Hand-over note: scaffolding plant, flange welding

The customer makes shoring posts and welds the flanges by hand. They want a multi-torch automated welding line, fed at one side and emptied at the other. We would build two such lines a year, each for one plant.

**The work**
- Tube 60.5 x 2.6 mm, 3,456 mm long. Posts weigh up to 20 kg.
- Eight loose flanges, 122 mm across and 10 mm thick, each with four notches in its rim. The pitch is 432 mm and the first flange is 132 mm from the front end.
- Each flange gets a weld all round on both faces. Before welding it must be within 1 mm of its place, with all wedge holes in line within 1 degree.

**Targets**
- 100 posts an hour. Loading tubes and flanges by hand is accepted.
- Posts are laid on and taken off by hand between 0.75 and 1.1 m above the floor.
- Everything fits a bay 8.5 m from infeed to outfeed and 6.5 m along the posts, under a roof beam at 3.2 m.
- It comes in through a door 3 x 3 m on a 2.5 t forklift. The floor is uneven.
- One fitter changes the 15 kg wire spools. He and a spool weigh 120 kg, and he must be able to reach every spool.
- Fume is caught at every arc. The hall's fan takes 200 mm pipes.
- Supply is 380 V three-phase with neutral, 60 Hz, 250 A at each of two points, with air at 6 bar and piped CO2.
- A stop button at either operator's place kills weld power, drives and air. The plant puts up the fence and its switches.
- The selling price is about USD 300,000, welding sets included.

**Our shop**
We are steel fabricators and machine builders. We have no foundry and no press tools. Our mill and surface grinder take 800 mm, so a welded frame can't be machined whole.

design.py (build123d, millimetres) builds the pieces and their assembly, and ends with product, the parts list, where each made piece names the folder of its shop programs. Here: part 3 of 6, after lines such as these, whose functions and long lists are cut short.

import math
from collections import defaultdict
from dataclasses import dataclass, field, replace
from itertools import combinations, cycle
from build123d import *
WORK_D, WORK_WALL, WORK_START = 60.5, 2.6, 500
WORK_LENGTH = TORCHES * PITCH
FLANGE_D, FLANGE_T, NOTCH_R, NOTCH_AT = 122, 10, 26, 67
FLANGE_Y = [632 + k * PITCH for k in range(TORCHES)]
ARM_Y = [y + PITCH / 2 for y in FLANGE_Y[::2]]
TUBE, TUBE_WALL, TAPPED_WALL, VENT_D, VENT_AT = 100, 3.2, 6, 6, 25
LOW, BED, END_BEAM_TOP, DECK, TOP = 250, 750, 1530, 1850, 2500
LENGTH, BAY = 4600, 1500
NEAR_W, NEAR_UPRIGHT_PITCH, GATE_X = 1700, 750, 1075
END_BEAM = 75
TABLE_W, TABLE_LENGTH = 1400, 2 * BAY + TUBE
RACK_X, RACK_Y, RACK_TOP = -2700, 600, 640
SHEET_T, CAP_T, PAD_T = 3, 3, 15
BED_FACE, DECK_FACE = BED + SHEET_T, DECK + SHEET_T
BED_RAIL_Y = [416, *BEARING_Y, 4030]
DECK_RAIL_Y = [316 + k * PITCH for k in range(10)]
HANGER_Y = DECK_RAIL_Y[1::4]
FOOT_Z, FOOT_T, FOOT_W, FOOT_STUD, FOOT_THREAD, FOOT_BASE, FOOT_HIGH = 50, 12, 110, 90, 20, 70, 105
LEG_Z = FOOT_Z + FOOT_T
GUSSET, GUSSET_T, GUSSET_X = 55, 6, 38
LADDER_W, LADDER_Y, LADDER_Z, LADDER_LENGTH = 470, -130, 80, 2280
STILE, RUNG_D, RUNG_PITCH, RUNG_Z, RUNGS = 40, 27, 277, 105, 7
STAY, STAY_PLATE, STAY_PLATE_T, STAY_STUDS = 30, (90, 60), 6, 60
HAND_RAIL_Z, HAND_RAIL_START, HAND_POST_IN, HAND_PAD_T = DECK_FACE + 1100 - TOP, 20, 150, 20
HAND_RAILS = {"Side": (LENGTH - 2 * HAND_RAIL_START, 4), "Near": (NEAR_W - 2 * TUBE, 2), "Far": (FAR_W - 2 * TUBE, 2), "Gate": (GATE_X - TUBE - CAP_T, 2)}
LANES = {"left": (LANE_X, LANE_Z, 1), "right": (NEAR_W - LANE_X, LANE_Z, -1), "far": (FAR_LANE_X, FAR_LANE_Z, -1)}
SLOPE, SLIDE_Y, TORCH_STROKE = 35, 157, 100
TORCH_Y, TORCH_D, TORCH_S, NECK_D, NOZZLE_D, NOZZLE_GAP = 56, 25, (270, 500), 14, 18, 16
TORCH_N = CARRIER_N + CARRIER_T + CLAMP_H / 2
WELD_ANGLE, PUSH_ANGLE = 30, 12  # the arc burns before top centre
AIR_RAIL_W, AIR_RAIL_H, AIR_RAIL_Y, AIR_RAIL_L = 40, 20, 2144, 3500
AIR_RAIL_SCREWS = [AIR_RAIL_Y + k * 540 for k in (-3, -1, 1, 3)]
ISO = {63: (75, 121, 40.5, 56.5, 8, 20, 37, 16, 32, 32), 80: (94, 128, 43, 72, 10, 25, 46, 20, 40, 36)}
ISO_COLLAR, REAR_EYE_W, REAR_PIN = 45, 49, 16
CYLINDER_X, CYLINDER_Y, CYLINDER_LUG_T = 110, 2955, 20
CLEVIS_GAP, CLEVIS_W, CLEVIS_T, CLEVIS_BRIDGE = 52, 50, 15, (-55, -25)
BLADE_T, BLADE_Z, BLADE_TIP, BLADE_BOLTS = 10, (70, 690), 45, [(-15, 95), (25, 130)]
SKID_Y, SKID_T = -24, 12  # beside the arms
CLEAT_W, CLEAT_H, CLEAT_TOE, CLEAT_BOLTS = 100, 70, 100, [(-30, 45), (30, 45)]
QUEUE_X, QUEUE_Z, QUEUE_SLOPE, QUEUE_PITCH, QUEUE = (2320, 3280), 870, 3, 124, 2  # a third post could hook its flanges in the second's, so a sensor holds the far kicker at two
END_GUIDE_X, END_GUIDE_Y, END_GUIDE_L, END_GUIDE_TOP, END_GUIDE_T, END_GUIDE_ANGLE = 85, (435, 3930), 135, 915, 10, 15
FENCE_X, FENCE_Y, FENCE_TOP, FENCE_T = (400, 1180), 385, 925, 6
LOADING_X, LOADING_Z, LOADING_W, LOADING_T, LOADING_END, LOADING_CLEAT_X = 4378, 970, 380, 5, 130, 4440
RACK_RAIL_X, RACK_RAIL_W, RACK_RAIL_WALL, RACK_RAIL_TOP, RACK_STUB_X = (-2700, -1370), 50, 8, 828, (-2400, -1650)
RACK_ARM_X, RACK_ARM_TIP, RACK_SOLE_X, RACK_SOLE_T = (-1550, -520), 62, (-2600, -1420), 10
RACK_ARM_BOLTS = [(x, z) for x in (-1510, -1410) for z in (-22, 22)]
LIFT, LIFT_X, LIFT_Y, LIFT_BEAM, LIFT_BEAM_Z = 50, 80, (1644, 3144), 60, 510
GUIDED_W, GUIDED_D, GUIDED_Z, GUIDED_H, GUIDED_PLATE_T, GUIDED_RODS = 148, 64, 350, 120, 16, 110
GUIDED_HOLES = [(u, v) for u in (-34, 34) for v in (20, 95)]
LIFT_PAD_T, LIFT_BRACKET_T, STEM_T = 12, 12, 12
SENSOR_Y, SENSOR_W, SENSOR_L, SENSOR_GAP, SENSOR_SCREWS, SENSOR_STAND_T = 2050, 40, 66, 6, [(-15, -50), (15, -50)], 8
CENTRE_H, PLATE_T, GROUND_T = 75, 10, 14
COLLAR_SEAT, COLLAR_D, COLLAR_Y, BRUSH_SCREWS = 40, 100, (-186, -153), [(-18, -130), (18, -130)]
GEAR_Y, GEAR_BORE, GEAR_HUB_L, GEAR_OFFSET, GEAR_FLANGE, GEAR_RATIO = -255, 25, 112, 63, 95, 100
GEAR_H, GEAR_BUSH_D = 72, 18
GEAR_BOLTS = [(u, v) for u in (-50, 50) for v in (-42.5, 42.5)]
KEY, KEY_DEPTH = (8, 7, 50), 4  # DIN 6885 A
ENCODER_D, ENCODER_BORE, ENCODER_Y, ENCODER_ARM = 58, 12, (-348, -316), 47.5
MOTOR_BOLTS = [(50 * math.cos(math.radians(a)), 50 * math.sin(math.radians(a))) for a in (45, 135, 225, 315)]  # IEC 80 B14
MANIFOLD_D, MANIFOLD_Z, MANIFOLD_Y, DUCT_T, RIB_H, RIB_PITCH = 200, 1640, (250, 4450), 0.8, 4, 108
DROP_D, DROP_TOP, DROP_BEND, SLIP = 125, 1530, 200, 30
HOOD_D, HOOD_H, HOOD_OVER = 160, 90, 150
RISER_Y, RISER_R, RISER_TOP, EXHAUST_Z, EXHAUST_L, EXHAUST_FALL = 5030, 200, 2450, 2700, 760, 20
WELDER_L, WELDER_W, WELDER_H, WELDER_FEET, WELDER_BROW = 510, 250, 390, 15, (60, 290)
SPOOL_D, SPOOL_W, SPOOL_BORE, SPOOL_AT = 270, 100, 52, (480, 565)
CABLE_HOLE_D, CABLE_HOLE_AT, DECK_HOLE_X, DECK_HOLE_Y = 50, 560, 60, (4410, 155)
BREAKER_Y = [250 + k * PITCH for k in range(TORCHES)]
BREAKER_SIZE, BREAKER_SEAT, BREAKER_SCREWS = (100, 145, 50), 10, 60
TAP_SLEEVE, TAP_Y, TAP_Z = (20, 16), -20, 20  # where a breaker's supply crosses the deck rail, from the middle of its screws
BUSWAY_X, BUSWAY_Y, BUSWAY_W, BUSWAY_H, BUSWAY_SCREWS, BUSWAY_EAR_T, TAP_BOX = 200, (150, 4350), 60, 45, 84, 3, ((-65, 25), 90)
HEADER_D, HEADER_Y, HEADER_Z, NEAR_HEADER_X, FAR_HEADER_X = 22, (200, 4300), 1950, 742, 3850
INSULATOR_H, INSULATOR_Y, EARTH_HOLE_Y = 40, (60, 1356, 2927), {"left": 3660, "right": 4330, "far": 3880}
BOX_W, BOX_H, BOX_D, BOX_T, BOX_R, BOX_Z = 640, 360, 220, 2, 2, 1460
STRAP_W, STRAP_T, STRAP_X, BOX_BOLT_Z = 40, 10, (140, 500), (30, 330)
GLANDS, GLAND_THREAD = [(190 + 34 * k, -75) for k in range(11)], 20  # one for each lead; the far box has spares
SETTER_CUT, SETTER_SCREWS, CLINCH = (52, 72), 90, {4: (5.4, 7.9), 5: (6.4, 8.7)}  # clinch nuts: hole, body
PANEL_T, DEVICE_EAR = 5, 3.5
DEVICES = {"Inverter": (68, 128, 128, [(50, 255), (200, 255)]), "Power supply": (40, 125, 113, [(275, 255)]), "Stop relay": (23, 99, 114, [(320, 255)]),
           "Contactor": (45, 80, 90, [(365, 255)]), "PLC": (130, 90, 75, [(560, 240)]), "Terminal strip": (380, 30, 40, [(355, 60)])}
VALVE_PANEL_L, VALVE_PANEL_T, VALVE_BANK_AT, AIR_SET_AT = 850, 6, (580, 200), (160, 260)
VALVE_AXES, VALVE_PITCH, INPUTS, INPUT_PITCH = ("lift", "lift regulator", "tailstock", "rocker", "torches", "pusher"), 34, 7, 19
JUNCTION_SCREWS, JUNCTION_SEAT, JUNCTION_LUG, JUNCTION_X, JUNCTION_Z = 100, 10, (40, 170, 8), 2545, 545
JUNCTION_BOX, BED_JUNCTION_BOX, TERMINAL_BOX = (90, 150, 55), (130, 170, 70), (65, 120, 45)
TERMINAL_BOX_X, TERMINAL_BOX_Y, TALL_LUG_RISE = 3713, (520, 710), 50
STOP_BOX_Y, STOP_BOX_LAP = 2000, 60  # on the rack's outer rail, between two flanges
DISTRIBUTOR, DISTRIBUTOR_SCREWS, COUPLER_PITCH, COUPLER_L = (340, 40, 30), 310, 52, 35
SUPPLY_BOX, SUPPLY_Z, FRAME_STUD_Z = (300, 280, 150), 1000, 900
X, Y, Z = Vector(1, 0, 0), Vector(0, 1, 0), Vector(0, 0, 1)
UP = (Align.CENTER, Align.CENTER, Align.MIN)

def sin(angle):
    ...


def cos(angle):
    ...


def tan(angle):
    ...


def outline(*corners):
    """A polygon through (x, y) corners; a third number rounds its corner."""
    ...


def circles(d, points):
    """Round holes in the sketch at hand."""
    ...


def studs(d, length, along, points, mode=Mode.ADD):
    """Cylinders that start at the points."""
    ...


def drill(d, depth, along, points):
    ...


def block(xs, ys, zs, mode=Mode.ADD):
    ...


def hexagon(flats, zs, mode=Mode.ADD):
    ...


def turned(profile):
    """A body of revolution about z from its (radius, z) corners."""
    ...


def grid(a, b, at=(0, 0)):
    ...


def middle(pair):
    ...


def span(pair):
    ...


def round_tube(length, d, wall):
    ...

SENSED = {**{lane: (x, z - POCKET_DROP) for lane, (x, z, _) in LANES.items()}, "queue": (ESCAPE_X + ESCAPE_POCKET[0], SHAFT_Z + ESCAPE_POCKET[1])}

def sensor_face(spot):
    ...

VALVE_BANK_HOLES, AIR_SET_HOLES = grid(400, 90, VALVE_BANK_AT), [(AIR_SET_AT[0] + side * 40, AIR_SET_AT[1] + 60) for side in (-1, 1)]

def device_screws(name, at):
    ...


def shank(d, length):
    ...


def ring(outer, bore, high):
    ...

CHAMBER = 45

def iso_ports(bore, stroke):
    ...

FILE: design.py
def iso_cylinder(bore, stroke, eye=True):
    """ISO 15552, with a flow control in each port; its rod points along z."""
    width, bare, cap, spacing, screw, rod, *_, pivot = ISO[bore]
    length = bare + stroke
    with BuildPart() as body:
        for top in (0, cap - length):
            with BuildSketch(Plane.XY.offset(top)):
                RectangleRounded(width, width, 6)
            extrude(amount=-cap)
        with BuildSketch():
            RectangleRounded(width - 3, width - 3, 14)
        extrude(amount=-length)
        studs(ISO_COLLAR, 27, Z, [(0, 0, 0)])
        studs(18, 24, -X, iso_ports(bore, stroke))
        if eye:
            block((-width / 2 + 3, width / 2 - 3), (-width / 2 + 3, width / 2 - 3), (-length - 8, -length))
            with BuildSketch(Plane.XZ):
                with Locations((0, -length - pivot)):
                    Circle(REAR_PIN)
                add(outline((-REAR_PIN, -length - pivot), (REAR_PIN, -length - pivot), (REAR_PIN + 6, -length), (-REAR_PIN - 6, -length)))
                circles(REAR_PIN, [(0, -length - pivot)])
            extrude(amount=REAR_EYE_W / 2, both=True)
        else:
            studs(ISO_COLLAR, 4, -Z, [(0, 0, -length)])
        drill(bore, length - 2 * CHAMBER, Z, [(0, 0, CHAMBER - length)])
        drill(rod + 0.1, CHAMBER + 27, Z, [(0, 0, -CHAMBER)])
        drill(screw, 16, -Z, [(u, v, 0) for u, v in grid(spacing, spacing)])
    return body.part


def iso_rod(bore, stroke):
    _, bare, _, _, _, rod, shoulder, thread, reach, _ = ISO[bore]
    low, high, tip = CHAMBER - bare - stroke, -CHAMBER - stroke, shoulder + reach
    with BuildPart() as body:
        turned([(0, low), (bore / 2 - 0.05, low), (bore / 2 - 0.05, high), (rod / 2, high), (rod / 2, shoulder), (thread / 2, shoulder), (thread / 2, tip - 1), (thread / 2 - 1, tip), (0, tip)])
    return body.part


GUIDED_SEAT, GUIDED_TOP = GUIDED_D / 2 - 5, LIFT_BEAM_Z - LIFT_PAD_T - GUIDED_Z
GUIDED_TAPS = [(side * GUIDED_RODS / 2, 0, GUIDED_TOP) for side in (-1, 1)]
GUIDED_PORTS = [(0, GUIDED_D / 2 + 18, z) for z in (15, GUIDED_H - 15)]


def make_lift_cylinder():
    with BuildPart() as body:
        Box(GUIDED_W, GUIDED_D, GUIDED_H, align=UP)
        studs(14, 18, -Y, GUIDED_PORTS)
        drill(50, LIFT + 25, Z, [(0, 0, 20)])
        drill(20.1, GUIDED_H, Z, [(0, 0, 20), *[(x, 0, 0) for x, _, _ in GUIDED_TAPS]])
        drill(9, GUIDED_D, Y, [(u, -GUIDED_D / 2, v) for u, v in GUIDED_HOLES])
        drill(14, GUIDED_D, Y, [(u, GUIDED_SEAT, v) for u, v in GUIDED_HOLES])
    return body.part


def make_lift_cylinder_plate():
    with BuildPart() as plate:
        block((1 - GUIDED_W / 2, GUIDED_W / 2 - 1), (2 - GUIDED_D / 2, GUIDED_D / 2 - 2), (GUIDED_TOP - GUIDED_PLATE_T, GUIDED_TOP))
        studs(20, GUIDED_TOP, -Z, GUIDED_TAPS)
        studs(20, GUIDED_TOP - 20, Z, [(0, 0, 20)])
        studs(49.9, 25, Z, [(0, 0, 20)])
        drill(10, 18, -Z, GUIDED_TAPS)
    return plate.part


# ---------------------------------------------------------------- bought: spindle drive
GEAR_FACE, WORM_D, MOTOR_SHAFT, MOTOR_GLAND = 51.5, 22, (19, 40), (0, 100, -140)
GEAR_TAPS = [(u, v, -GEAR_H) for u, v in GEAR_BOLTS]


def make_gearbox_case():
    """Size 63: the hollow output lies along y, the motor's flange faces -x."""
    with BuildPart() as case:
        studs(112, 2 * GEAR_FACE, Y, [(0, -GEAR_FACE, 0)])
        block((-62, 62), (-GEAR_FACE, GEAR_FACE), (-GEAR_H, -GEAR_H + 22))
        block((-50, 50), (-34, 34), (-GEAR_H, 0))
        studs(66, GEAR_FLANGE + 70, X, [(-GEAR_FLANGE, 0, GEAR_OFFSET)])
        studs(120, 10, X, [(-GEAR_FLANGE, 0, GEAR_OFFSET)])
        drill(2 * GEAR_OFFSET - WORM_D + 2, 28, Y, [(0, -14, 0)])
        drill(45.1, GEAR_HUB_L, Y, [(0, -GEAR_HUB_L / 2, 0)])
        for d, start, depth in ((80, 0, 3.5), (30.1, 0, 51), (40.1, 19.95, 10.1), (WORM_D + 0.1, 0, 158)):
            drill(d, depth, X, [(start - GEAR_FLANGE, 0, GEAR_OFFSET)])
        drill(6.6, 10, X, [(-GEAR_FLANGE, u, GEAR_OFFSET + v) for u, v in MOTOR_BOLTS])
        drill(8, 19, Z, GEAR_TAPS)
        for side in (-1, 1):
            drill(8, 14, -side * Y, [(0, side * GEAR_FACE, ENCODER_ARM)])
    return case.part


def make_gearbox_wheel():
    r, half = GEAR_OFFSET - WORM_D / 2 - 0.5, GEAR_HUB_L / 2
    with BuildPart() as wheel:
        turned([(GEAR_BORE / 2, -half), (22.5, -half), (22.5, -13.95), (r, -13.95), (r, 13.95), (22.5, 13.95), (22.5, half), (GEAR_BORE / 2, half)])
        block((0, GEAR_BORE / 2 + 3.3), (-KEY[0] / 2, KEY[0] / 2), (-half, half), Mode.SUBTRACT)
    return wheel.part


def motor_key(mode):
    block((0, 12), (-3, 3), (4, MOTOR_SHAFT[1] - 2), mode)


def make_gearbox_worm():
    with BuildPart() as worm:
        turned([(MOTOR_SHAFT[0] / 2, 4), (15, 4), (15, 20), (20, 20), (20, 30), (15, 30), (15, 50), (WORM_D / 2, 50), (WORM_D / 2, 156), (0, 156), (0, 42), (MOTOR_SHAFT[0] / 2, 42)])
        motor_key(Mode.SUBTRACT)
    return worm.part


def make_motor_stator():
    """IEC 80 B14, with its fins, fan cowl and terminal box."""
    with BuildPart() as motor:
        turned([(10.05, 3), (40, 3), (40, 0), (60, 0), (60, -14), (66, -24), (66, -160), (78, -160), (78, -237, 18), (0, -237), (0, -190), (10.05, -190), (10.05, -150), (35, -150), (35, -40), (10.05, -40)])
        with BuildSketch(Plane.XY.offset(-30)):
            with PolarLocations(70, 24):
                Rectangle(14, 3)
        extrude(amount=-130)
        block((-42, 42), (62, 124), (-125, -35))
        studs(22, 16, Z, [MOTOR_GLAND])
        drill(6, 13, -Z, [(u, v, 0) for u, v in MOTOR_BOLTS])
    return motor.part


def make_motor_rotor():
    d, length = MOTOR_SHAFT
    with BuildPart() as rotor:
        turned([(0, -188), (10, -188), (10, -149.95), (34.7, -149.95), (34.7, -40.05), (10, -40.05), (10, 0), (d / 2, 0), (d / 2, length - 1), (d / 2 - 1, length), (0, length)])
        motor_key(Mode.ADD)
    return rotor.part


ENCODER_FOOT, ENCODER_PLUG = GEAR_Y - GEAR_FACE - ENCODER_Y[1], (ENCODER_D / 2 + 14, 0, -span(ENCODER_Y) / 2)


def make_encoder():
    """Its torque arm is screwed to the gearbox."""
    with BuildPart() as body:
        turned([(10.05, 0), (ENCODER_D / 2, 0), (ENCODER_D / 2, -span(ENCODER_Y)), (10.05, -span(ENCODER_Y)), (10.05, -20), (20, -20), (20, -12), (10.05, -12)])
        block((-9, 9), (24, ENCODER_ARM + 8), (-2, 0))
        studs(16, ENCODER_FOOT, Z, [(0, ENCODER_ARM, 0)])
        studs(12, 16, -X, [ENCODER_PLUG])
        drill(9, ENCODER_FOOT + 2, Z, [(0, ENCODER_ARM, -2)])
    return body.part


def make_encoder_hub():
    with BuildPart() as hub:
        turned([(ENCODER_BORE / 2, 0), (10, 0), (10, -12.05), (19.9, -12.05), (19.9, -19.95), (10, -19.95), (10, -span(ENCODER_Y)), (ENCODER_BORE / 2, -span(ENCODER_Y))])
    return hub.part


BRUSH_Y, BRUSH_W, BRUSH_L, BRUSH_BACK, BRUSH_PLATE_T, BRUSH_TOP = middle(COLLAR_Y), 60, 30, 78, 8, 104
BRUSH_TURNS = [Rot(0, angle, 0) for angle in (-90, 0, 90)]
BRUSH_SECTION = ((-BRUSH_W / 2, BRUSH_W / 2), (BRUSH_Y - BRUSH_L / 2, BRUSH_Y + BRUSH_L / 2))


def make_brush_holder():
    """A horseshoe with three brush boxes. Its foot is insulated, as are the live centre and the steadies: the weld circuit meets the frame only at the spindle, so no current takes that way."""
    ys, half = (BRUSH_SECTION[1][0] - 2, BRUSH_SECTION[1][1] + 2), BRUSH_TOP - 14
    with BuildPart() as holder:
        block((-half, half), ys, (-BRUSH_W / 2 - 4, BRUSH_W / 2 + 4))
        block((-BRUSH_W / 2 - 4, BRUSH_W / 2 + 4), ys, (0, half))
        block((-COLLAR_D / 2, COLLAR_D / 2), ys, (0, COLLAR_D / 2))
        drill(COLLAR_D + 8, span(ys), Y, [(0, ys[0], 0)])
        block((-27, 27), (ys[1], BRUSH_SCREWS[0][1] + 12), (CENTRE_H, CENTRE_H + BRUSH_PLATE_T))
        studs(30, 14, -Z, [(0, BRUSH_Y, BRUSH_TOP)])
        with Locations(*[turn * Pos(0, BRUSH_Y, 0) for turn in BRUSH_TURNS]):
            Box(BRUSH_W, BRUSH_L, BRUSH_BACK, align=UP, mode=Mode.SUBTRACT)
        drill(6.6, BRUSH_PLATE_T, Z, [(u, v, CENTRE_H) for u, v in BRUSH_SCREWS])
    return holder.part


def make_brush():
    with BuildPart() as brush:
        block(*BRUSH_SECTION, (COLLAR_D / 4, BRUSH_BACK))
        drill(COLLAR_D, 2 * BRUSH_L, Y, [(0, BRUSH_Y - BRUSH_L, 0)])
    return brush.part


# ---------------------------------------------------------------- bought: welding gear
def torch_aim():
    """The knee of the swan neck and the nozzle's mouth, in the frame of the slide, drawn back."""
    radial = 90 - WELD_ANGLE - SLOPE
    seam = Vector(WORK_D / 2 * cos(radial) + TORCH_STROKE, SLIDE_Y - FLANGE_T / 2, WORK_D / 2 * sin(radial))
    knee = Vector(seam.X + (seam.Y - TORCH_Y) * cos(radial + PUSH_ANGLE), TORCH_Y, TORCH_N)
    return knee, seam + (knee - seam).normalized() * NOZZLE_GAP


def make_torch():
    """A machine torch along x, with its swan neck and gas nozzle."""
    knee, mouth = (p - Vector(0, TORCH_Y, TORCH_N) for p in torch_aim())
    back = (knee - mouth).normalized()
    with BuildPart() as torch:
        with BuildLine() as neck:
            FilletPolyline((TORCH_S[0], 0, 0), knee, mouth + back * 60, radius=50)
        with BuildSketch(Plane.YZ.offset(TORCH_S[0])):
            Circle(NECK_D / 2)
        sweep(path=neck.line)
        studs(TORCH_D, span(TORCH_S), X, [(TORCH_S[0], 0, 0)])
        studs(NOZZLE_D, 64, back, [mouth])
        drill(NOZZLE_D - 3, 20, back, [mouth])
        studs(6, 18, back, [mouth + back * 2])  # contact tip
    return torch.part


WELDER_TOP, WELDER_SKIN = WELDER_FEET + WELDER_H, 12
WELDER_MAINS, WELDER_REMOTE, WELDER_RETURN, WELDER_OUTPUT = (WELDER_L + 25, 70, 300), (WELDER_L + 22, -50, 320), (-18, -55, 50), (-18, 55, 50)


def welder_side(front, back):
    return Plane.XZ * outline((front, WELDER_FEET), (back, WELDER_FEET), (back, WELDER_TOP), (front + WELDER_BROW[0], WELDER_TOP), (front, WELDER_FEET + WELDER_BROW[1]))


def make_welder_case():
    """The welder's front is on x = 0; the case starts behind the front panel's skin."""
    half = WELDER_W / 2
    with BuildPart() as case:
        extrude(welder_side(WELDER_SKIN, WELDER_L - WELDER_SKIN), amount=half, both=True)
        fillet(case.edges().filter_by(Axis.X).group_by(Axis.Z)[-1], 14)
        studs(40, WELDER_FEET, Z, [(u, v, 0) for u, v in grid(WELDER_L - 120, WELDER_W - 60, (WELDER_L / 2, 0))])
        with Locations(*[(190, half, z) for z in range(50, 160, 18)]):
            Box(170, 6, 7, mode=Mode.SUBTRACT)  # louvres
        for side in (-1, 1):
            studs(9, 2.5, side * Y, [(x, side * half, z) for x, z in ((45, 60), (45, 290), (250, 370), (465, 370), (465, 60))])
    return case.part


def make_welder_front():
    rise = WELDER_H - WELDER_BROW[1]
    with BuildPart() as front:
        extrude(welder_side(0, WELDER_BROW[0] + 2 * WELDER_SKIN), amount=WELDER_W / 2 - 18, both=True)
        extrude(welder_side(WELDER_SKIN, WELDER_L), amount=WELDER_W, both=True, mode=Mode.SUBTRACT)
        with Locations(*[(0, y, z) for y in (-64, 0, 64) for z in range(95, 260, 22)]):
            Box(14, 52, 12, mode=Mode.SUBTRACT)  # louvres
        studs(24, 20, Vector(-rise, 0, WELDER_BROW[0]), [(WELDER_BROW[0] / 3 + 2, y, WELDER_TOP - 2 * rise / 3) for y in (-60, 0, 60)])
        studs(30, 18, X, [WELDER_RETURN, WELDER_OUTPUT])
    return front.part


def make_welder_back():
    with BuildPart() as back:
        block((WELDER_L - WELDER_SKIN, WELDER_L), (6 - WELDER_W / 2, WELDER_W / 2 - 6), (WELDER_FEET, WELDER_TOP - 6))
        studs(190, 14, X, [(WELDER_L, 0, 130)])
        with BuildSketch(Plane.YZ.offset(WELDER_L + 14)):  # fan guard
            with Locations((0, 130)):
                for r in (85, 61, 37):
                    Circle(r)
                    Circle(r - 14, mode=Mode.SUBTRACT)
        extrude(amount=-10, mode=Mode.SUBTRACT)
        block((WELDER_L, WELDER_L + 22), (-85, -15), (250, 340))
        studs(28, 25, -X, [WELDER_MAINS])
    return back.part


FEEDER_X, FEEDER_W, FEEDER_BASE, SPOOL_THREAD = (110, 490), 190, WELDER_TOP + 16, 48
FEEDER_DRIVE, FEEDER_PLUG = ((140, 275), (-40, 70)), (290, -15, WELDER_TOP + 40)
FEEDER_OUTLET, FEEDER_POWER, FEEDER_GAS = (115, -25, WELDER_TOP + 75), (115, 45, WELDER_TOP + 50), (290, 60, WELDER_TOP + 50)


def drive_foot(mode):
    xs, (a, b) = FEEDER_DRIVE
    block(xs, (a, b), (FEEDER_BASE - 12, FEEDER_BASE), mode)
    block(xs, (a - 10, b + 10), (FEEDER_BASE - 12, FEEDER_BASE - 6), mode)


def make_feeder_frame():
    """An open frame with a carrying hoop and a braked hub for the spool."""
    (front, back), half, (x, z) = FEEDER_X, FEEDER_W / 2, SPOOL_AT
    with BuildPart() as frame:
        with BuildLine() as hoop:
            FilletPolyline((front + 12, half - 12, FEEDER_BASE), (front + 12, half - 12, z), (front + 70, half - 12, z + 65), (x - 150, half - 12, z + 65), (x - 150, half - 12, FEEDER_BASE), radius=30)
        with BuildSketch(Plane.XY.offset(FEEDER_BASE)):
            with Locations((front + 12, half - 12)):
                Circle(8)
        sweep(path=hoop.line)
        block(FEEDER_X, (-half, half), (WELDER_TOP, FEEDER_BASE))
        drive_foot(Mode.SUBTRACT)
        with BuildSketch(Plane.XZ.offset(-SPOOL_W / 2)):
            add(outline((back - 120, FEEDER_BASE), (back, FEEDER_BASE), (x + 36, z + 36, 25), (x - 40, z + 36, 25)))
        extrude(amount=-14)
        studs(SPOOL_BORE - 0.4, SPOOL_W - 2, -Y, [(x, SPOOL_W / 2, z)])
        studs(SPOOL_THREAD, SPOOL_W + 18, -Y, [(x, SPOOL_W / 2, z)])
    return frame.part


def make_feeder_drive():
    """Four rolls with their pressure arm, the 24 V motor, the gas valve and the torch socket."""
    with BuildPart() as drive:
        block(*FEEDER_DRIVE, (FEEDER_BASE, FEEDER_BASE + 105))
        drive_foot(Mode.ADD)
        studs(36, 14, -Y, [(x, -40, FEEDER_BASE + z) for x in (180, 235) for z in (38, 78)])
        studs(62, 80, Z, [(235, 25, FEEDER_BASE + 105)])
        studs(16, 50, Z, [(165, -25, FEEDER_BASE + 105)])
        studs(30, 25, X, [FEEDER_OUTLET, FEEDER_POWER])
        studs(12, 15, -X, [FEEDER_GAS, FEEDER_PLUG])
    return drive.part


def make_spool_nut():
    with BuildPart() as body:
        add(ring(84, SPOOL_THREAD, 16))
        drill(16, 16, Z, [(46 * cos(a), 46 * sin(a), 0) for a in range(0, 360, 60)])
    return body.part


SPOOL_CORE, SPOOL_CHEEK = 150, 5


def make_spool():
    with BuildPart() as spool:
        half = [(SPOOL_BORE / 2, 0), (40, 0), (40, 25), (SPOOL_CORE / 2 - 6, 25), (SPOOL_CORE / 2 - 6, 0), (SPOOL_D / 2, 0), (SPOOL_D / 2, SPOOL_CHEEK), (SPOOL_CORE / 2, SPOOL_CHEEK)]
        turned([*half, *[(r, SPOOL_W - z) for r, z in reversed(half)]])
    return spool.part


def make_spool_wire():
    with BuildPart() as wire:
        turned([(SPOOL_CORE / 2, SPOOL_CHEEK), (SPOOL_D / 2 - 12, SPOOL_CHEEK), (SPOOL_D / 2 - 12, SPOOL_W - SPOOL_CHEEK), (SPOOL_CORE / 2, SPOOL_W - SPOOL_CHEEK)])
    return wire.part


def wall_box(size, seat, screws, y=0):
    """A housing whose back lies on z = 0, with two sunk holes for M5 screws."""
    width, high, deep = size
    with Locations((0, y, 0)):
        Box(width, high, deep, align=UP)
    drill(5.5, deep, Z, [(0, side * screws / 2, 0) for side in (-1, 1)])
    drill(10, deep, Z, [(0, side * screws / 2, seat) for side in (-1, 1)])


BREAKER_RISE = (BREAKER_SIZE[1] - TUBE) / 2


def make_breaker():
    deep = BREAKER_SIZE[2]
    with BuildPart() as breaker:
        wall_box(BREAKER_SIZE, BREAKER_SEAT, BREAKER_SCREWS, BREAKER_RISE)
        for side in (-1, 1):
            block((side * 12, side * 42), (BREAKER_RISE - 45, BREAKER_RISE + 45), (deep, deep + 10))
        block((-8, 8), (-8, 16), (deep, deep + 26))
        drill(TAP_SLEEVE[1], BREAKER_SEAT, Z, [(side * TAP_Y, TAP_Z, 0) for side in (-1, 1)])  # rear entries
    return breaker.part


def make_busway():
    """Its top lies on z = 0, under the deck; a tap box stands up between the cross rails for each breaker"""
    half, (ys, high) = BUSWAY_W / 2, TAP_BOX
    with BuildPart() as busway:
        block((-half, half), BUSWAY_Y, (-BUSWAY_H, 0))
        for y in BREAKER_Y:
            block((-half, half), [y + TAP_Y + v for v in ys], (0, high))
        for y in HANGER_Y:
            block((-half - 22, half + 22), (y - 15, y + 15), (-BUSWAY_EAR_T, 0))
        drill(6.6, BUSWAY_EAR_T, -Z, [(side * BUSWAY_SCREWS / 2, y, 0) for y in HANGER_Y for side in (-1, 1)])
    return busway.part

def make_tap_sleeve():
    outer, bore = TAP_SLEEVE
    with BuildPart() as sleeve:
        turned([(bore / 2, -3), (outer / 2 + 3, -3), (outer / 2 + 3, 0), (outer / 2 + 0.02, 0), (outer / 2 + 0.02, TUBE - 1), (outer / 2 - 0.5, TUBE), (bore / 2, TUBE)])
    return sleeve.part


def junction_box(size):
    with BuildPart() as box:
        wall_box(size, JUNCTION_SEAT, JUNCTION_SCREWS)
    return box.part


def make_stop_box():
    """The stop button at the rack has a box of its own."""
    with BuildPart() as box:
        wall_box(TERMINAL_BOX, JUNCTION_SEAT, JUNCTION_SCREWS)
        drill(STOP_STEM + 0.3, 6, -Z, [(0, 0, TERMINAL_BOX[2])])
    return box.part


def make_stop_box_head():
    face = TERMINAL_BOX[2]
    low, top = face + 9, face + 9 + span(STOP_HEAD)
    with BuildPart() as head:
        turned([(0, face - 1), (STOP_STEM / 2, face - 1), (STOP_STEM / 2, low), (20, low, 1.5), (20, top, 9.5), (0, top)])
    return head.part


def make_supply_box():
    """The feed from the plant's power cabinet ends here, behind a lockable isolator"""
    width, high, deep = SUPPLY_BOX
    with BuildPart() as box:
        with Locations((0, middle(BOX_BOLT_Z), 0)):
            Box(width, high, deep, align=UP)
            Box(STRAP_W, BOX_H, 7, align=UP)
        studs(60, 25, Z, [(0, middle(BOX_BOLT_Z), deep)])
        drill(9, 7, Z, [(0, z, 0) for z in BOX_BOLT_Z])
    return box.part


def make_insulator():
    with BuildPart() as insulator:
        turned([*shank(8, 12), (16, 0), (20, 8), (20, INSULATOR_H - 8), (16, INSULATOR_H), (4, INSULATOR_H), (4, INSULATOR_H - 14), (0, INSULATOR_H - 14)])
    return insulator.part


HEADER_GRIP, HEATER_R, HEATER_L = 20, 85, 90


def make_gas_regulator():
    """A CO2 heater and regulator with gauge and flow tube; the header enters it along z."""
    with BuildPart() as regulator:
        turned([(0, -HEATER_L), (60, -HEATER_L), (HEATER_R, 20 - HEATER_L), (HEATER_R, 0), (22, 0), (22, HEADER_GRIP), (HEADER_D / 2, HEADER_GRIP), (HEADER_D / 2, 0), (0, 0)])
        studs(30, 150, X, [(70, -20, -45)])
        studs(64, 40, Z, [(230, -20, -80)])
        studs(26, 200, Vector(-cos(50), -sin(50), 0), [(-30, 80, -50)])
    return regulator.part


def make_header_cap():
    with BuildPart() as cap:
        hexagon(30, (-8, HEADER_GRIP))
        drill(HEADER_D, HEADER_GRIP, Z, [(0, 0, 0)])
    return cap.part


BARB_H, BARB_ORIFICE = 22, 0.9  # the orifice meters 19 L/min of CO2 at 3 bar, however many torches draw


def make_hose_barb():
    with BuildPart() as barb:
        turned([*shank(6, 6), (3, BARB_H), (0, BARB_H)])
        hexagon(10, (0, 6))
        drill(3, BARB_H, Z, [(0, 0, 0)])
        drill(BARB_ORIFICE, 6, Z, [(0, 0, -6)])
    return barb.part


def make_work_post():
    with BuildPart() as post:
        add(round_tube(WORK_LENGTH, WORK_D, WORK_WALL))
        with BuildSketch(*[Plane.XY.offset(y - WORK_START) for y in FLANGE_Y]):
            Circle(FLANGE_D / 2)
            Circle(WORK_D / 2 - 1, mode=Mode.SUBTRACT)
            with PolarLocations(NOTCH_AT, 4, 45):
                Circle(NOTCH_R, mode=Mode.SUBTRACT)
            with PolarLocations(45, 4):
                Rectangle(18, 14, mode=Mode.SUBTRACT)
        extrude(amount=FLANGE_T / 2, both=True)
    return post.part


# ---------------------------------------------------------------- bought: ducts
def manifold(shift):
    (start, end), r = MANIFOLD_Y, MANIFOLD_D / 2
    ribs = [y - start for y in range(HANGER_Y[0] - 7 * RIB_PITCH // 2, end - 2 * SLIP, RIB_PITCH)]
    branches = [(0, 0, y - shift - start) for y in FLANGE_Y]
    with BuildPart() as duct:
        turned([(0, 0), (r, 0), *[p for z in ribs for p in ((r, z - RIB_H), (r + RIB_H, z), (r, z + RIB_H))], (r, end - start), (0, end - start)])
        studs(DROP_D - 2 * DUCT_T, MANIFOLD_Z - DROP_TOP + SLIP, -Y, branches)
        drill(MANIFOLD_D - 2 * DUCT_T, end - start, Z, [(0, 0, 0)])
        drill(DROP_D - 4 * DUCT_T, MANIFOLD_D, -Y, branches)
        drill(3.2, r, Y, [(0, -r, y - start) for y in HANGER_Y])
    return duct.part


def drop(lane, shift):
    """From a branch down to a hood; it may step aside along y."""
    fall = DROP_TOP - (LANES[lane][1] + HOOD_OVER + HOOD_H - SLIP)
    with BuildPart() as duct:
        with BuildLine() as path:
            if shift:
                upper = Line((0, 0, 0), (0, 0, -SLIP - 5))
                knee = TangentArc(upper @ 1, (0, shift / 2, -fall / 2), tangent=-Z)
                TangentArc(knee @ 1, (0, shift, SLIP + 5 - fall), tangent=knee % 1)
                Line((0, shift, SLIP + 5 - fall), (0, shift, -fall))
            else:
                Line((0, 0, 0), (0, 0, -fall))
        with BuildSketch():
            Circle(DROP_D / 2)
            Circle(DROP_D / 2 - DUCT_T, mode=Mode.SUBTRACT)
        sweep(path=path.line)
        with Locations((0, 0, -SLIP + 5), (0, shift, 10 - fall)):  # beads
            add(ring(DROP_D + 4, DROP_D - DUCT_T, 12))
        with Locations(Plane(origin=path.wire() @ 0.35, z_dir=path.wire() % 0.35)):  # the seam between its two lengths
            add(ring(DROP_D + 3, DROP_D - DUCT_T, 5))
    return duct.part


def riser(*corners):
    """It leaves the manifold's end and goes to the hall's fan."""
    points = [Vector(0, -SLIP, 0), Vector(0, RISER_Y - MANIFOLD_Y[1], 0), *[Vector(x, RISER_Y - MANIFOLD_Y[1], z - MANIFOLD_Z) for x, z in corners]]
    with BuildPart() as duct:
        with BuildLine() as path:
            FilletPolyline(*points, radius=RISER_R)
        with BuildSketch(Plane.XZ.offset(SLIP)):
            Circle(MANIFOLD_D / 2 + DUCT_T)
            Circle(MANIFOLD_D / 2, mode=Mode.SUBTRACT)
        sweep(path=path.line)
        for run in path.edges().filter_by(GeomType.LINE).sort_by(Axis.Z)[1:]:
            with Locations(*[Plane(origin=run @ (s / run.length), z_dir=run % 0) for s in range(20, int(run.length) - 20, RIB_PITCH)]):
                add(ring(MANIFOLD_D + 2 * RIB_H, MANIFOLD_D + DUCT_T, 6))
    return duct.part


def make_riser():
    return riser((0, RISER_TOP))


def make_exhaust():
    reach = EXHAUST_L + RISER_R
    return riser((0, EXHAUST_Z + RISER_R * tan(EXHAUST_FALL)), (-reach, EXHAUST_Z - EXHAUST_L * tan(EXHAUST_FALL)))


# ---------------------------------------------------------------- bought: air and controls
AIR_TAP_SIDE, AIR_FEED_Y = 50, AIR_RAIL_L / 2 - 20
AIR_TAP_Y = [y - SLIDE_Y - AIR_TAP_SIDE - AIR_RAIL_Y for y in FLANGE_Y]
AIR_BORES, AIR_TAP_H = (-12, 12), AIR_RAIL_H + 14


def make_air_rail():
    """Two bores, for in and out, with a pair of push-in fittings at each slide and, between them, a socket for its reed switches."""
    with BuildPart() as rail:
        Box(AIR_RAIL_W, AIR_RAIL_L, AIR_RAIL_H, align=UP)
        studs(11, AIR_TAP_H, Z, [(x, y, 0) for x in AIR_BORES for y in (*AIR_TAP_Y, AIR_FEED_Y)])
        studs(9, AIR_TAP_H, Z, [(0, y, 0) for y in (*AIR_TAP_Y, AIR_FEED_Y)])
        drill(12, AIR_RAIL_L - 12, Y, [(x, 6 - AIR_RAIL_L / 2, AIR_RAIL_H / 2) for x in AIR_BORES])
        drill(6.6, AIR_RAIL_H, Z, [(0, y - AIR_RAIL_Y, 0) for y in AIR_RAIL_SCREWS])
    return rail.part


VALVE_FOOT = 6
VALVE_X = {axis: k * VALVE_PITCH - 160 for k, axis in enumerate(VALVE_AXES)}
INPUT_X = [50 + k * INPUT_PITCH for k in range(INPUTS)]


def make_valve_bank():
    with BuildPart() as bank:
        block((-212, 212), (-58, 58), (0, VALVE_FOOT))
        block((-185, 185), (-50, 50), (0, 35))
        for x in VALVE_X.values():
            block((x - 13, x + 13), (-85, 60), (35, 72))
        studs(12, 14, Y, [(x + side * 8, 50, 21) for x in VALVE_X.values() for side in (-1, 1)])
        block((INPUT_X[0] - 12, INPUT_X[-1] + 12), (-60, 50), (35, 72))  # bus node and inputs
        studs(9, 14, Y, [(x, 50, 21) for x in INPUT_X])
        drill(6.6, VALVE_FOOT, Z, [(u, v, 0) for u, v in grid(400, 90)])
    return bank.part


def make_air_set():
    """Filter, regulator with gauge, and soft-start dump valve."""
    with BuildPart() as unit:
        block((-55, 55), (10, 72), (0, VALVE_FOOT))
        block((-105, 105), (-25, 30), (0, 66))
        studs(52, 115, -Y, [(x, -25, 35) for x in (-72, 72)])
        studs(44, 60, -Y, [(0, -25, 35)])
        studs(48, 22, Z, [(0, 2, 66)])
        drill(6.6, VALVE_FOOT, Z, [(u - AIR_SET_AT[0], v - AIR_SET_AT[1], 0) for u, v in AIR_SET_HOLES])
    return unit.part


COUPLERS = [((k - 2.5) * COUPLER_PITCH, -DISTRIBUTOR[1] / 2 - COUPLER_L, DISTRIBUTOR[2] / 2) for k in range(6)]


def make_air_distributor():
    with BuildPart() as distributor:
        Box(*DISTRIBUTOR, align=UP)
        studs(22, COUPLER_L, Y, COUPLERS)
        drill(6.6, DISTRIBUTOR[2], Z, [(side * DISTRIBUTOR_SCREWS / 2, 0, 0) for side in (-1, 1)])
    return distributor.part


SENSOR_PLUG = (0, -SENSOR_W - 12, 10 - SENSOR_L)


def make_post_sensor():
    """Its face looks up from z = 0, and its back lies on y = 0."""
    with BuildPart() as sensor:
        block((-SENSOR_W / 2, SENSOR_W / 2), (-SENSOR_W, 0), (-SENSOR_L, 0))
        studs(12, 12, Y, [SENSOR_PLUG])
        drill(5.5, SENSOR_W, -Y, [(u, 0, v) for u, v in SENSOR_SCREWS])
    return sensor.part


def device(name):
    width, high, deep, _ = DEVICES[name]
    with BuildPart() as body:
        block((-width / 2, width / 2), (-high / 2, high / 2), (0, deep))
        block((-8, 8), (-high / 2 - 13, high / 2 + 13), (0, DEVICE_EAR))
        with Locations(*[(0, side * high / 2, deep) for side in (-1, 1)]):
            Box(width - 6, high / 3, deep / 2, mode=Mode.SUBTRACT)  # terminals
        drill(4.5, DEVICE_EAR, Z, [(u, v, 0) for u, v in device_screws(name, (0, 0))])
    return body.part


def panel_switch(knob):
    """A 22 mm panel switch; its collar lies on z = 0 and its contact block behind."""
    with BuildPart() as switch:
        turned([(0, -22), (11, -22), (11, 0), (14.5, 0), (14.5, 10), (12, 10), (12, 14), (0, 14)])
        block((-7, 7), (-8, 8), (-58, -22))
        if knob:
            block((-3.5, 3.5), (-13, 13), (14, 28))
    return switch.part


STOP_COLLAR, STOP_NECK, STOP_STEM, STOP_HEAD, STOP_DEEP = (29.5, 11), 13, 18, (20, 39), 47


def make_stop_button_body():
    r, high = STOP_COLLAR[0] / 2, STOP_COLLAR[1]
    with BuildPart() as body:
        turned([(0, -STOP_NECK), (11, -STOP_NECK), (11, 0), (r, 0), (r, high, 1.2), (0, high)])
        drill(STOP_STEM + 0.3, 6, -Z, [(0, 0, high)])
    return body.part


def make_stop_button_head():
    (low, top), foot = STOP_HEAD, STOP_COLLAR[1] - 0.8
    with BuildPart() as head:
        turned([(0, foot), (STOP_STEM / 2, foot), (STOP_STEM / 2, low), (20, low, 1.5), (20, top, 9.5), (0, top)])
    return head.part


def make_stop_button_nut():
    with BuildPart() as body:
        with BuildSketch(Plane.XY.offset(-BOX_T)):
            Circle(14.5)
            with PolarLocations(14.5, 12):
                Circle(1.45, mode=Mode.SUBTRACT)
            circles(22, [(0, 0)])
        extrude(amount=-6)
    return body.part


def make_stop_button_contacts():
    with BuildPart() as contacts:
        with BuildSketch(Plane.XY.offset(-STOP_NECK)):
            RectangleRounded(STOP_COLLAR[0], STOP_COLLAR[0], 2)
        extrude(amount=-6)
        for side in (-1, 1):
            block((side * 0.15, side * 9.85), (-19, 19), (-STOP_DEEP, -STOP_NECK - 6))
        with Locations(*[(u, v, 8 - STOP_DEEP) for u, v in grid(10, 38)]):  # terminals
            Box(4.5, 12, 4.5, mode=Mode.SUBTRACT)
        drill(6.5, 1, Z, [(u, v, -STOP_DEEP) for u, v in grid(10, 28)])
    return contacts.part


def make_toggle():
    with BuildPart() as switch:
        block((-8.75, 8.75), (-14.5, 14.5), (-20, 0))
        studs(12, 11, Z, [(0, 0, 0)])
        studs(4.5, 19, Vector(0, sin(8), cos(8)), [(0, 0, 9)])
    return switch.part


SETTER_T, SETTER_DEEP = 4, 90


def make_speed_setter():
    with BuildPart() as setter:
        block((-30, 30), (-50, 50), (0, SETTER_T))
        with Locations((0, 0, -SETTER_DEEP)):
            Box(SETTER_CUT[0] - 1, SETTER_CUT[1] - 1, SETTER_DEEP, align=UP)
        block((-20, 20), (18, 36), (SETTER_T - 1, SETTER_T), Mode.SUBTRACT)
        studs(26, 14, Z, [(0, -4, SETTER_T)])
        block((-9, 9), (-36, -26), (SETTER_T, SETTER_T + 5))
        drill(4.5, SETTER_T, Z, [(0, side * SETTER_SCREWS / 2, 0) for side in (-1, 1)])
    return setter.part


GLAND_H, GLAND_BORE = 26, 12


def make_gland():
    with BuildPart() as gland:
        turned([(GLAND_BORE / 2, -10), (GLAND_THREAD / 2, -10), (GLAND_THREAD / 2, 10), (12, 10), (12, GLAND_H, 4), (GLAND_BORE / 2, GLAND_H)])
        hexagon(24, (0, 6))
        drill(GLAND_BORE, 6, Z, [(0, 0, 0)])
    return gland.part


def make_grommet():
    """It sits in a sheet whose underside is on z = 0."""
    r, t = CABLE_HOLE_D / 2, SHEET_T
    with BuildPart() as body:
        turned([(r - 4, -3, 1), (r, -3), (r + 1.5, 0), (r, 0), (r, t), (r + 5, t), (r + 5, t + 3, 1.5), (r - 4, t + 3, 1)])
    return body.part


def make_edge_pad():
    """A foam bumper under the box, at head height."""
    with BuildPart() as pad:
        with BuildSketch():
            add(outline((-6, -10), (-6, -BOX_D - 6, 10), (BOX_W + 6, -BOX_D - 6, 6), (BOX_W + 6, 20 - BOX_D), (20, 20 - BOX_D, 4), (20, -10)))
        extrude(amount=-25)
        fillet(pad.edges().group_by(Axis.Z)[0], 3)
    return pad.part


# ---------------------------------------------------------------- putting it together
PLACES, BODIES, COPIES = defaultdict(list), defaultdict(list, frame=[]), {}
WELDING, ORDER = [], []  # the frames are welded whole and painted; then the rest is fitted
JOINS, WELDMENTS, FEET = [], [], []
JOINTS, STOPS, LOOPS, COUPLES, DRIVES, TOOLS, CABLES = [], [], [], [], [], [], []
HERE, ABOUT = Location(), Rot(0, 0, 180)
UPRIGHT = Plane.XZ.location
ALONG_X, ALONG_Y = Plane((0, 0, 0), Y, X).location, Plane((0, 0, 0), -X, Y).location


def listed(vector):
    return [round(v, 4) + 0 for v in vector]


@dataclass
class Bench:
    """Where a unit is built: places and moves count in its frame, and its copies go to its body."""
    steps: list
    frame: Location = field(default_factory=Location)
    body: str = "frame"
    weldment: list = None

    def at(self, place):
        return replace(self, frame=self.frame * place)

    def on(self, body):
        return replace(self, body=body)

    def aside(self):
        return replace(self, steps=[])

    def welding(self):
        WELDMENTS.append([])
        return replace(self, weldment=WELDMENTS[-1])

    def point(self, *p):
        return listed((self.frame * Pos(*p)).position)

    def way(self, v):
        return listed((self.frame * Pos(v)).position - self.frame.position)

    def corners(self, *points):
        return [(self.body, Vector(self.point(*p))) for p in points]

    def place(self, piece, places=(HERE,)):
        first = len(PLACES[piece]) + 1
        PLACES[piece] += [self.frame * place for place in places]
        copies = [f"{piece}-{first + k}" for k in range(len(places))]
        BODIES[self.body] += copies
        if self.weldment is not None:
            self.weldment += copies
        return copies

    def step(self, copies, *moves):
        """The moves lead from the place outward."""
        way = {"from": self.way(moves[0].normalized()), "travel": round(moves[0].length, 1)} if len(moves) == 1 else {"path": [self.way(m) for m in moves]}
        self.steps.append({"put": list(copies), **(way if moves else {})})
        return copies

    def put(self, piece, places=(HERE,), *moves):
        return self.step(self.place(piece, places), *moves)

    def fit(self, unit, name, *moves):
        ORDER.append({"group": name, "steps": unit.steps})
        self.step(["@" + name], *moves)

    def screws(self, kind, d, length, points, up, *further, clear=0):
        """clear: how far it is out of a deep hole; further: its way out from there."""
        places = [Plane(origin=p, z_dir=up).location for p in points]
        return self.put(f"{kind} M{d}x{length}", places, up * (length + 2 + clear), *further)

    def joint(self, name, kind, moves, at, axis, limits=None, **more):
        JOINTS.append({"name": name, "type": kind, "on": self.body, "moves": moves, "at": self.point(*at), "axis": self.way(axis), **({"range": list(limits)} if limits else {}), **more})

    def air_slide(self, name, at, axis, limits, cylinder, rod, **rating):
        """A slide that ends where the piston meets the cylinder's caps."""
        self.joint(name, "slide", name, at, axis, limits)
        STOPS.extend({"joint": name, "at": end, "between": [rod, cylinder]} for end in limits)
        DRIVES.append({"joint": name, "by": [cylinder, rod], **rating})


def join(kind, firsts, seconds):
    JOINS.extend([a, b, kind] for a, b in zip(firsts, cycle(seconds)))


def standing(x, y, z):
    return Pos(x, y, z) * ABOUT


def along_x(x, y, top, high=TUBE):
    return Pos(x, y, top - high / 2) * ALONG_X


def along_y(x, y, top, high=TUBE):
    return Pos(x, y, top - high / 2) * ALONG_Y


def laid(piece, part):
    copies = [place * part for place in PLACES[piece]]
    COPIES.update({f"{piece}-{k + 1}": copy for k, copy in enumerate(copies)})
    return copies


def seams(weldment):
    """A weld wherever two members of a frame butt against each other."""
    boxes = {name: COPIES[name].bounding_box(optimal=False) for name in weldment}
    for a, b in combinations(weldment, 2):
        gap, *shared = sorted(min(p, q) - max(r, s) for p, q, r, s in zip(boxes[a].max, boxes[b].max, boxes[a].min, boxes[b].min))
        if abs(gap) < 0.01 and shared[0] > 2 and not (a.startswith("Tube cap") and "sheet" in b):
            yield [a, b, "weld"]


# ---------------------------------------------------------------- frames
HALF, AWAY = TUBE / 2, 150


def underframe(shop, width, bays, post, leg, cross_rail, more_rails=()):
    """Feet, posts, legs and low rails. Returns the welding bench and the middles of the posts in x and y."""
    frame, xs, ys = shop.welding(), (HALF, width - HALF), [HALF + k * BAY for k in range(bays + 1)]
    feet = [Pos(x, y, 0) * (HERE if 2 * k <= bays else ABOUT) for x in xs for k, y in enumerate(ys)]
    FEET.extend(shop.put("Levelling foot", [foot * Pos(0, FOOT_STUD, 0) for foot in feet], Z * AWAY))
    frame.put("Foot plate", [foot * Pos(0, 0, FOOT_Z) for foot in feet], Z * AWAY)
    shop.put("Nut M20", [foot * Pos(0, FOOT_STUD, LEG_Z) for foot in feet], Z * AWAY)
    frame.put("Foot gusset", [foot * Pos(-GUSSET_X - GUSSET_T / 2, HALF, LEG_Z) * ALONG_X for foot in feet], Z * AWAY)
    frame.put(post, [standing(x, y, LEG_Z) for x in xs for y in (ys[0], ys[-1])], Z * AWAY)
    frame.put(leg, [standing(x, y, LEG_Z) for x in xs for y in ys[1:-1]], Z * AWAY)
    for x, out in zip(xs, (-X, X)):
        frame.put("Low rail", [along_y(x, y + HALF, LOW) for y in ys[:-1]], out * AWAY)
    frame.put(cross_rail, [along_x(TUBE, y, LOW) for y in (*ys, *more_rails)], Z * AWAY, Y * AWAY)
    return frame, xs, ys


def level(frame, xs, ends, top, rails, cross_rail, between=()):
    """Two long rails, a cross rail at each end, and those between."""
    for x, rail, out in zip(xs, rails, (-X, X)):
        frame.put(rail, [along_y(x, TUBE, top)], out * AWAY)
    for y, out in zip(ends, (-Y, Y)):
        frame.put(cross_rail, [along_x(TUBE, y, top)], out * AWAY)
    frame.put(cross_rail, [along_x(TUBE, y, top) for y in between], Z * AWAY)


def station(shop, name, x0, width, pitch, deck_rails):
    frame, xs, ys = underframe(shop.at(Pos(x0, 0, 0)), width, 3, "Post", "Leg", f"{name} cross rail")
    ends, whole = (ys[0], ys[-1]), replace(frame, frame=HERE)
    level(frame, xs, ends, BED, ["Long rail"] * 2, f"{name} cross rail", BED_RAIL_Y)
    whole.put(f"{name} bed sheet", [Pos(0, 0, BED)], Z * AWAY)
    for y, out in ((END_BEAM / 2, -Y), (LENGTH - END_BEAM / 2, Y)):
        frame.put(f"{name} end beam", [along_x(TUBE, y, END_BEAM_TOP, END_BEAM)], out * AWAY)
    level(frame, xs, ends, DECK, deck_rails, f"{name} cross rail", [y for y in DECK_RAIL_Y if y not in HANGER_Y])
    frame.put(f"{name} hanger rail", [along_x(TUBE, y, DECK) for y in HANGER_Y], Z * AWAY)
    whole.put(f"{name} deck sheet", [Pos(0, 0, DECK)], Z * AWAY)
    frame.put("Upright", [standing(x, y + HALF, DECK) for x in xs for y in range(pitch, LENGTH - 3 * TUBE, pitch)], Z * AWAY)
    frame.put("Top rail", [along_y(x, CAP_T, TOP) for x in xs], Z * AWAY)
    for y, out in ((CAP_T, -Y), (LENGTH, Y)):
        frame.put("Tube cap", [Pos(x, y, TOP - HALF) * UPRIGHT for x in xs], out * AWAY)
    frame.put(f"{name} cross rail", [along_x(TUBE, ys[-1], TOP)], Z * AWAY)
    return whole


def gate(frame):
    """The near deck's front is railed up to the ladder."""
    frame.put("Gate strut", [standing(GATE_X - HALF, END_BEAM / 2, END_BEAM_TOP)], -Y * AWAY)
    frame.put("Upright", [standing(GATE_X - HALF, HALF, DECK)], -Y * AWAY)
    frame.put("Gate rail", [along_x(TUBE, HALF, TOP)], Z * AWAY)
    frame.put("Tube cap", [along_x(GATE_X - CAP_T, HALF, TOP)], X * AWAY)


def ladder(shop, frame, x):
    """It bars the way to a tailstock, so it hangs on studs and goes on last."""
    xs, zs = (x, x + LADDER_W), (LOW - HALF, DECK - HALF)
    seats = [Pos(x + side * STAY_STUDS / 2, 0, z) * UPRIGHT for x in xs for z in zs for side in (-1, 1)]
    frame.put("Weld stud", seats, -Y * AWAY)
    unit = shop.aside().welding()
    unit.put("Ladder stile", [standing(xs[0], LADDER_Y, LADDER_Z)])
    unit.put("Ladder rung", [Pos(x + STILE / 2, LADDER_Y, RUNG_Z + k * RUNG_PITCH) * ALONG_X for k in range(RUNGS)], X * AWAY)
    unit.put("Ladder stile", [standing(xs[1], LADDER_Y, LADDER_Z)], X * AWAY)
    unit.put("Ladder stay", [Pos(x, LADDER_Y + STILE / 2, z) * ALONG_Y for x in xs for z in zs], Y * AWAY)
    unit.put("Stay plate", [Pos(x, 0, z) * UPRIGHT for x in xs for z in zs], Y * AWAY)
    shop.fit(unit, f"ladder at {x}", -Y * AWAY)
    shop.put("Nut M10", [seat * Pos(0, 0, STAY_PLATE_T) for seat in seats], -Y * 200)


def railing(shop, frame, name, place):
    """It brings a top rail to 1.1 m over the deck. place: its start on the top rail, with y along it."""
    (length, count), spot = HAND_RAILS[name], shop.at(place)
    ys = [HAND_POST_IN + k * (length - 2 * HAND_POST_IN) / (count - 1) for k in range(count)]
    replace(frame, frame=place).put("Hand rail pad", [Pos(0, y, 0) for y in ys], Z * AWAY)
    unit = spot.aside().welding()
    unit.put(f"{name} hand rail", [along_y(0, 0, HAND_RAIL_Z, STAY)])
    unit.put("Hand rail post", [Pos(0, y, HAND_PAD_T + STAY_PLATE_T) for y in ys], -Z * AWAY)
    unit.put("Stay plate", [Pos(0, y, HAND_PAD_T) for y in ys], -Z * AWAY)
    spot.fit(unit, f"hand rail at {place.position.X:g}, {place.position.Y:g}", Z * AWAY)
    spot.screws("Flange bolt", 10, 20, [(side * STAY_STUDS / 2, y, HAND_PAD_T + STAY_PLATE_T) for y in ys for side in (-1, 1)], Z)


def railings(shop, frame, name, x0, width):
    """Along both sides of a deck and across its back."""
    for x in (x0 + HALF, x0 + width - HALF):
        railing(shop, frame, "Side", Pos(x, HAND_RAIL_START, TOP))
    railing(shop, frame, name, Pos(x0 + TUBE, LENGTH - HALF, TOP) * Rot(0, 0, -90))


def table(shop, x0, y0, top, post, leg, sheet, between, low_rails=()):
    frame, xs, ys = underframe(shop.at(Pos(x0, y0, 0)), TABLE_W, 2, post, leg, "Table cross rail", [y - y0 for y in low_rails])
    ends, whole = (ys[0], ys[-1]), replace(frame, frame=HERE)
    frame.put("Tube cap", [Pos(x, y, top - CAP_T) for x in xs for y in ends], Z * AWAY)
    level(frame, xs, ends, top, ["Table rail"] * 2, "Table cross rail", [y - y0 for y in between])
    whole.put(sheet, [Pos(0, 0, top)], Z * AWAY)
    return whole


def rack(shop, welder):
    ys = [y - (BLADE_T + RACK_RAIL_W) / 2 for y in ARM_Y]
    frame = table(welder, RACK_X, RACK_Y, RACK_TOP, "Rack post", "Rack leg", "Rack sheet", ys)
    frame.put("Rack stub", [standing(x, y, RACK_TOP + SHEET_T) for x in RACK_STUB_X for y in ys], Z * AWAY)
    frame.put("Rack sole", [Pos(0, y, RACK_RAIL_TOP - TUBE - RACK_SOLE_T) for y in ys], Z * AWAY)
    frame.put("Rack rail", [along_x(RACK_RAIL_X[0], y, RACK_RAIL_TOP) for y in ys], Z * AWAY)
    frame.put("Rack stop", [Pos(RACK_X - SKID_T, y, RACK_RAIL_TOP) * ALONG_X for y in ys], -X * AWAY)
    shop.put("Rack arm", [Pos(0, y + BLADE_T / 2, RACK_RAIL_TOP) * UPRIGHT for y in ARM_Y], Y * AWAY)
    shop.screws("Flange bolt", 8, 20, [(x, y + BLADE_T / 2, RACK_RAIL_TOP - HALF + z) for x, z in RACK_ARM_BOLTS for y in ARM_Y], Y)
    return junction(shop, frame, "Stop box", Plane((RACK_X, STOP_BOX_Y, RACK_TOP - STOP_BOX_LAP), -Y, -X).location, TALL_LUG_RISE, ["Stop box head"])


def skids(frame, piece):
    return frame.put(piece, [Pos(0, y + SKID_Y, BED_FACE) * UPRIGHT for y in ARM_Y], Z * AWAY)


def cleats(frame, x, turn):
    """Returns the places of the plates that are bolted to them."""
    frame.put("Cleat", [Pos(x, y + SKID_Y + SKID_T / 2, BED_FACE) * turn * Pos(0, SKID_T / 2, 0) * UPRIGHT for y in ARM_Y], Z * AWAY)
    return [Pos(x, y + SKID_Y, BED_FACE) * UPRIGHT for y in ARM_Y]


def cleat_bolts(shop, x, way_out):
    shop.screws("Flange bolt", 10, 25, [(x + u, y + SKID_Y - BLADE_T, BED_FACE + v) for u, v in CLEAT_BOLTS for y in ARM_Y], -Y, way_out * 300)


def bolted_skids(shop, frame, piece, x, turn):
    shop.put(piece, cleats(frame, x, turn), -Y * 30, Z * 100, X * 1300)
    cleat_bolts(shop, x, Z)


def loading_table(shop, frame):
    unit = shop.aside()
    top = unit.put("Loading table", [Pos(LOADING_X, 0, LOADING_Z - LOADING_T) * Rot(0, -QUEUE_SLOPE, 0)])
    join("weld", unit.put("Loading bracket", cleats(frame, LOADING_CLEAT_X, HERE), -Z * AWAY), top)
    shop.fit(unit, "loading table", X * 500)
    cleat_bolts(shop, LOADING_CLEAT_X, X)


def end_guides(frame):
    front, rear = END_GUIDE_Y
    for lane in ("left", "right"):
        x = LANES[lane][0] + END_GUIDE_X
        frame.put("End guide", [Pos(x, front, BED_FACE) * Rot(0, 0, -END_GUIDE_ANGLE) * UPRIGHT,
                                Pos(x, rear, BED_FACE) * Rot(0, 0, END_GUIDE_ANGLE) * Pos(0, END_GUIDE_T, 0) * UPRIGHT], Z * AWAY)
    frame.put("End fence", [Pos(FENCE_X[0], FENCE_Y, BED_FACE) * UPRIGHT], Z * AWAY)


def post_sensor(shop, frame, spot, behind=0):
    """Returns a bench on its face."""
    x, stand = SENSED[spot][0] + behind, {"far": "Far", "queue": "Queue"}.get(spot, "Near")
    frame.put(f"{stand} sensor stand", [Pos(x, SENSOR_Y + SENSOR_STAND_T, BED_FACE) * UPRIGHT], Z * AWAY)
    face = shop.at(Pos(x, SENSOR_Y, sensor_face(spot)))
    face.put("Post sensor", [HERE], Z * AWAY)
    face.screws("Cap screw", 5, 50, [(u, -SENSOR_W, v) for u, v in SENSOR_SCREWS], -Y, Z * AWAY)
    return face


# ---------------------------------------------------------------- rocking shafts
# N m on the crank at 6 bar, where it is least; 70 % of it is rated
ROCKER_RATING = {"Arm": dict(rated=200, peak=284, speed=60), "Kicker": dict(rated=160, peak=228, speed=30), "Escapement": dict(rated=117, peak=167, speed=60)}


def clevis(frame, kind, rear):
    fork = frame.at(Pos(rear.X, 2 * BAY, rear.Z) * UPRIGHT)
    fork.put(f"{kind} cylinder lug", [HERE], Z * AWAY)
    fork.put("Clevis bridge", [Pos(0, 0, CYLINDER_LUG_T)], Z * AWAY)
    fork.put("Clevis cheek", [Pos(0, 0, CYLINDER_LUG_T + CLEVIS_GAP)], Z * AWAY)
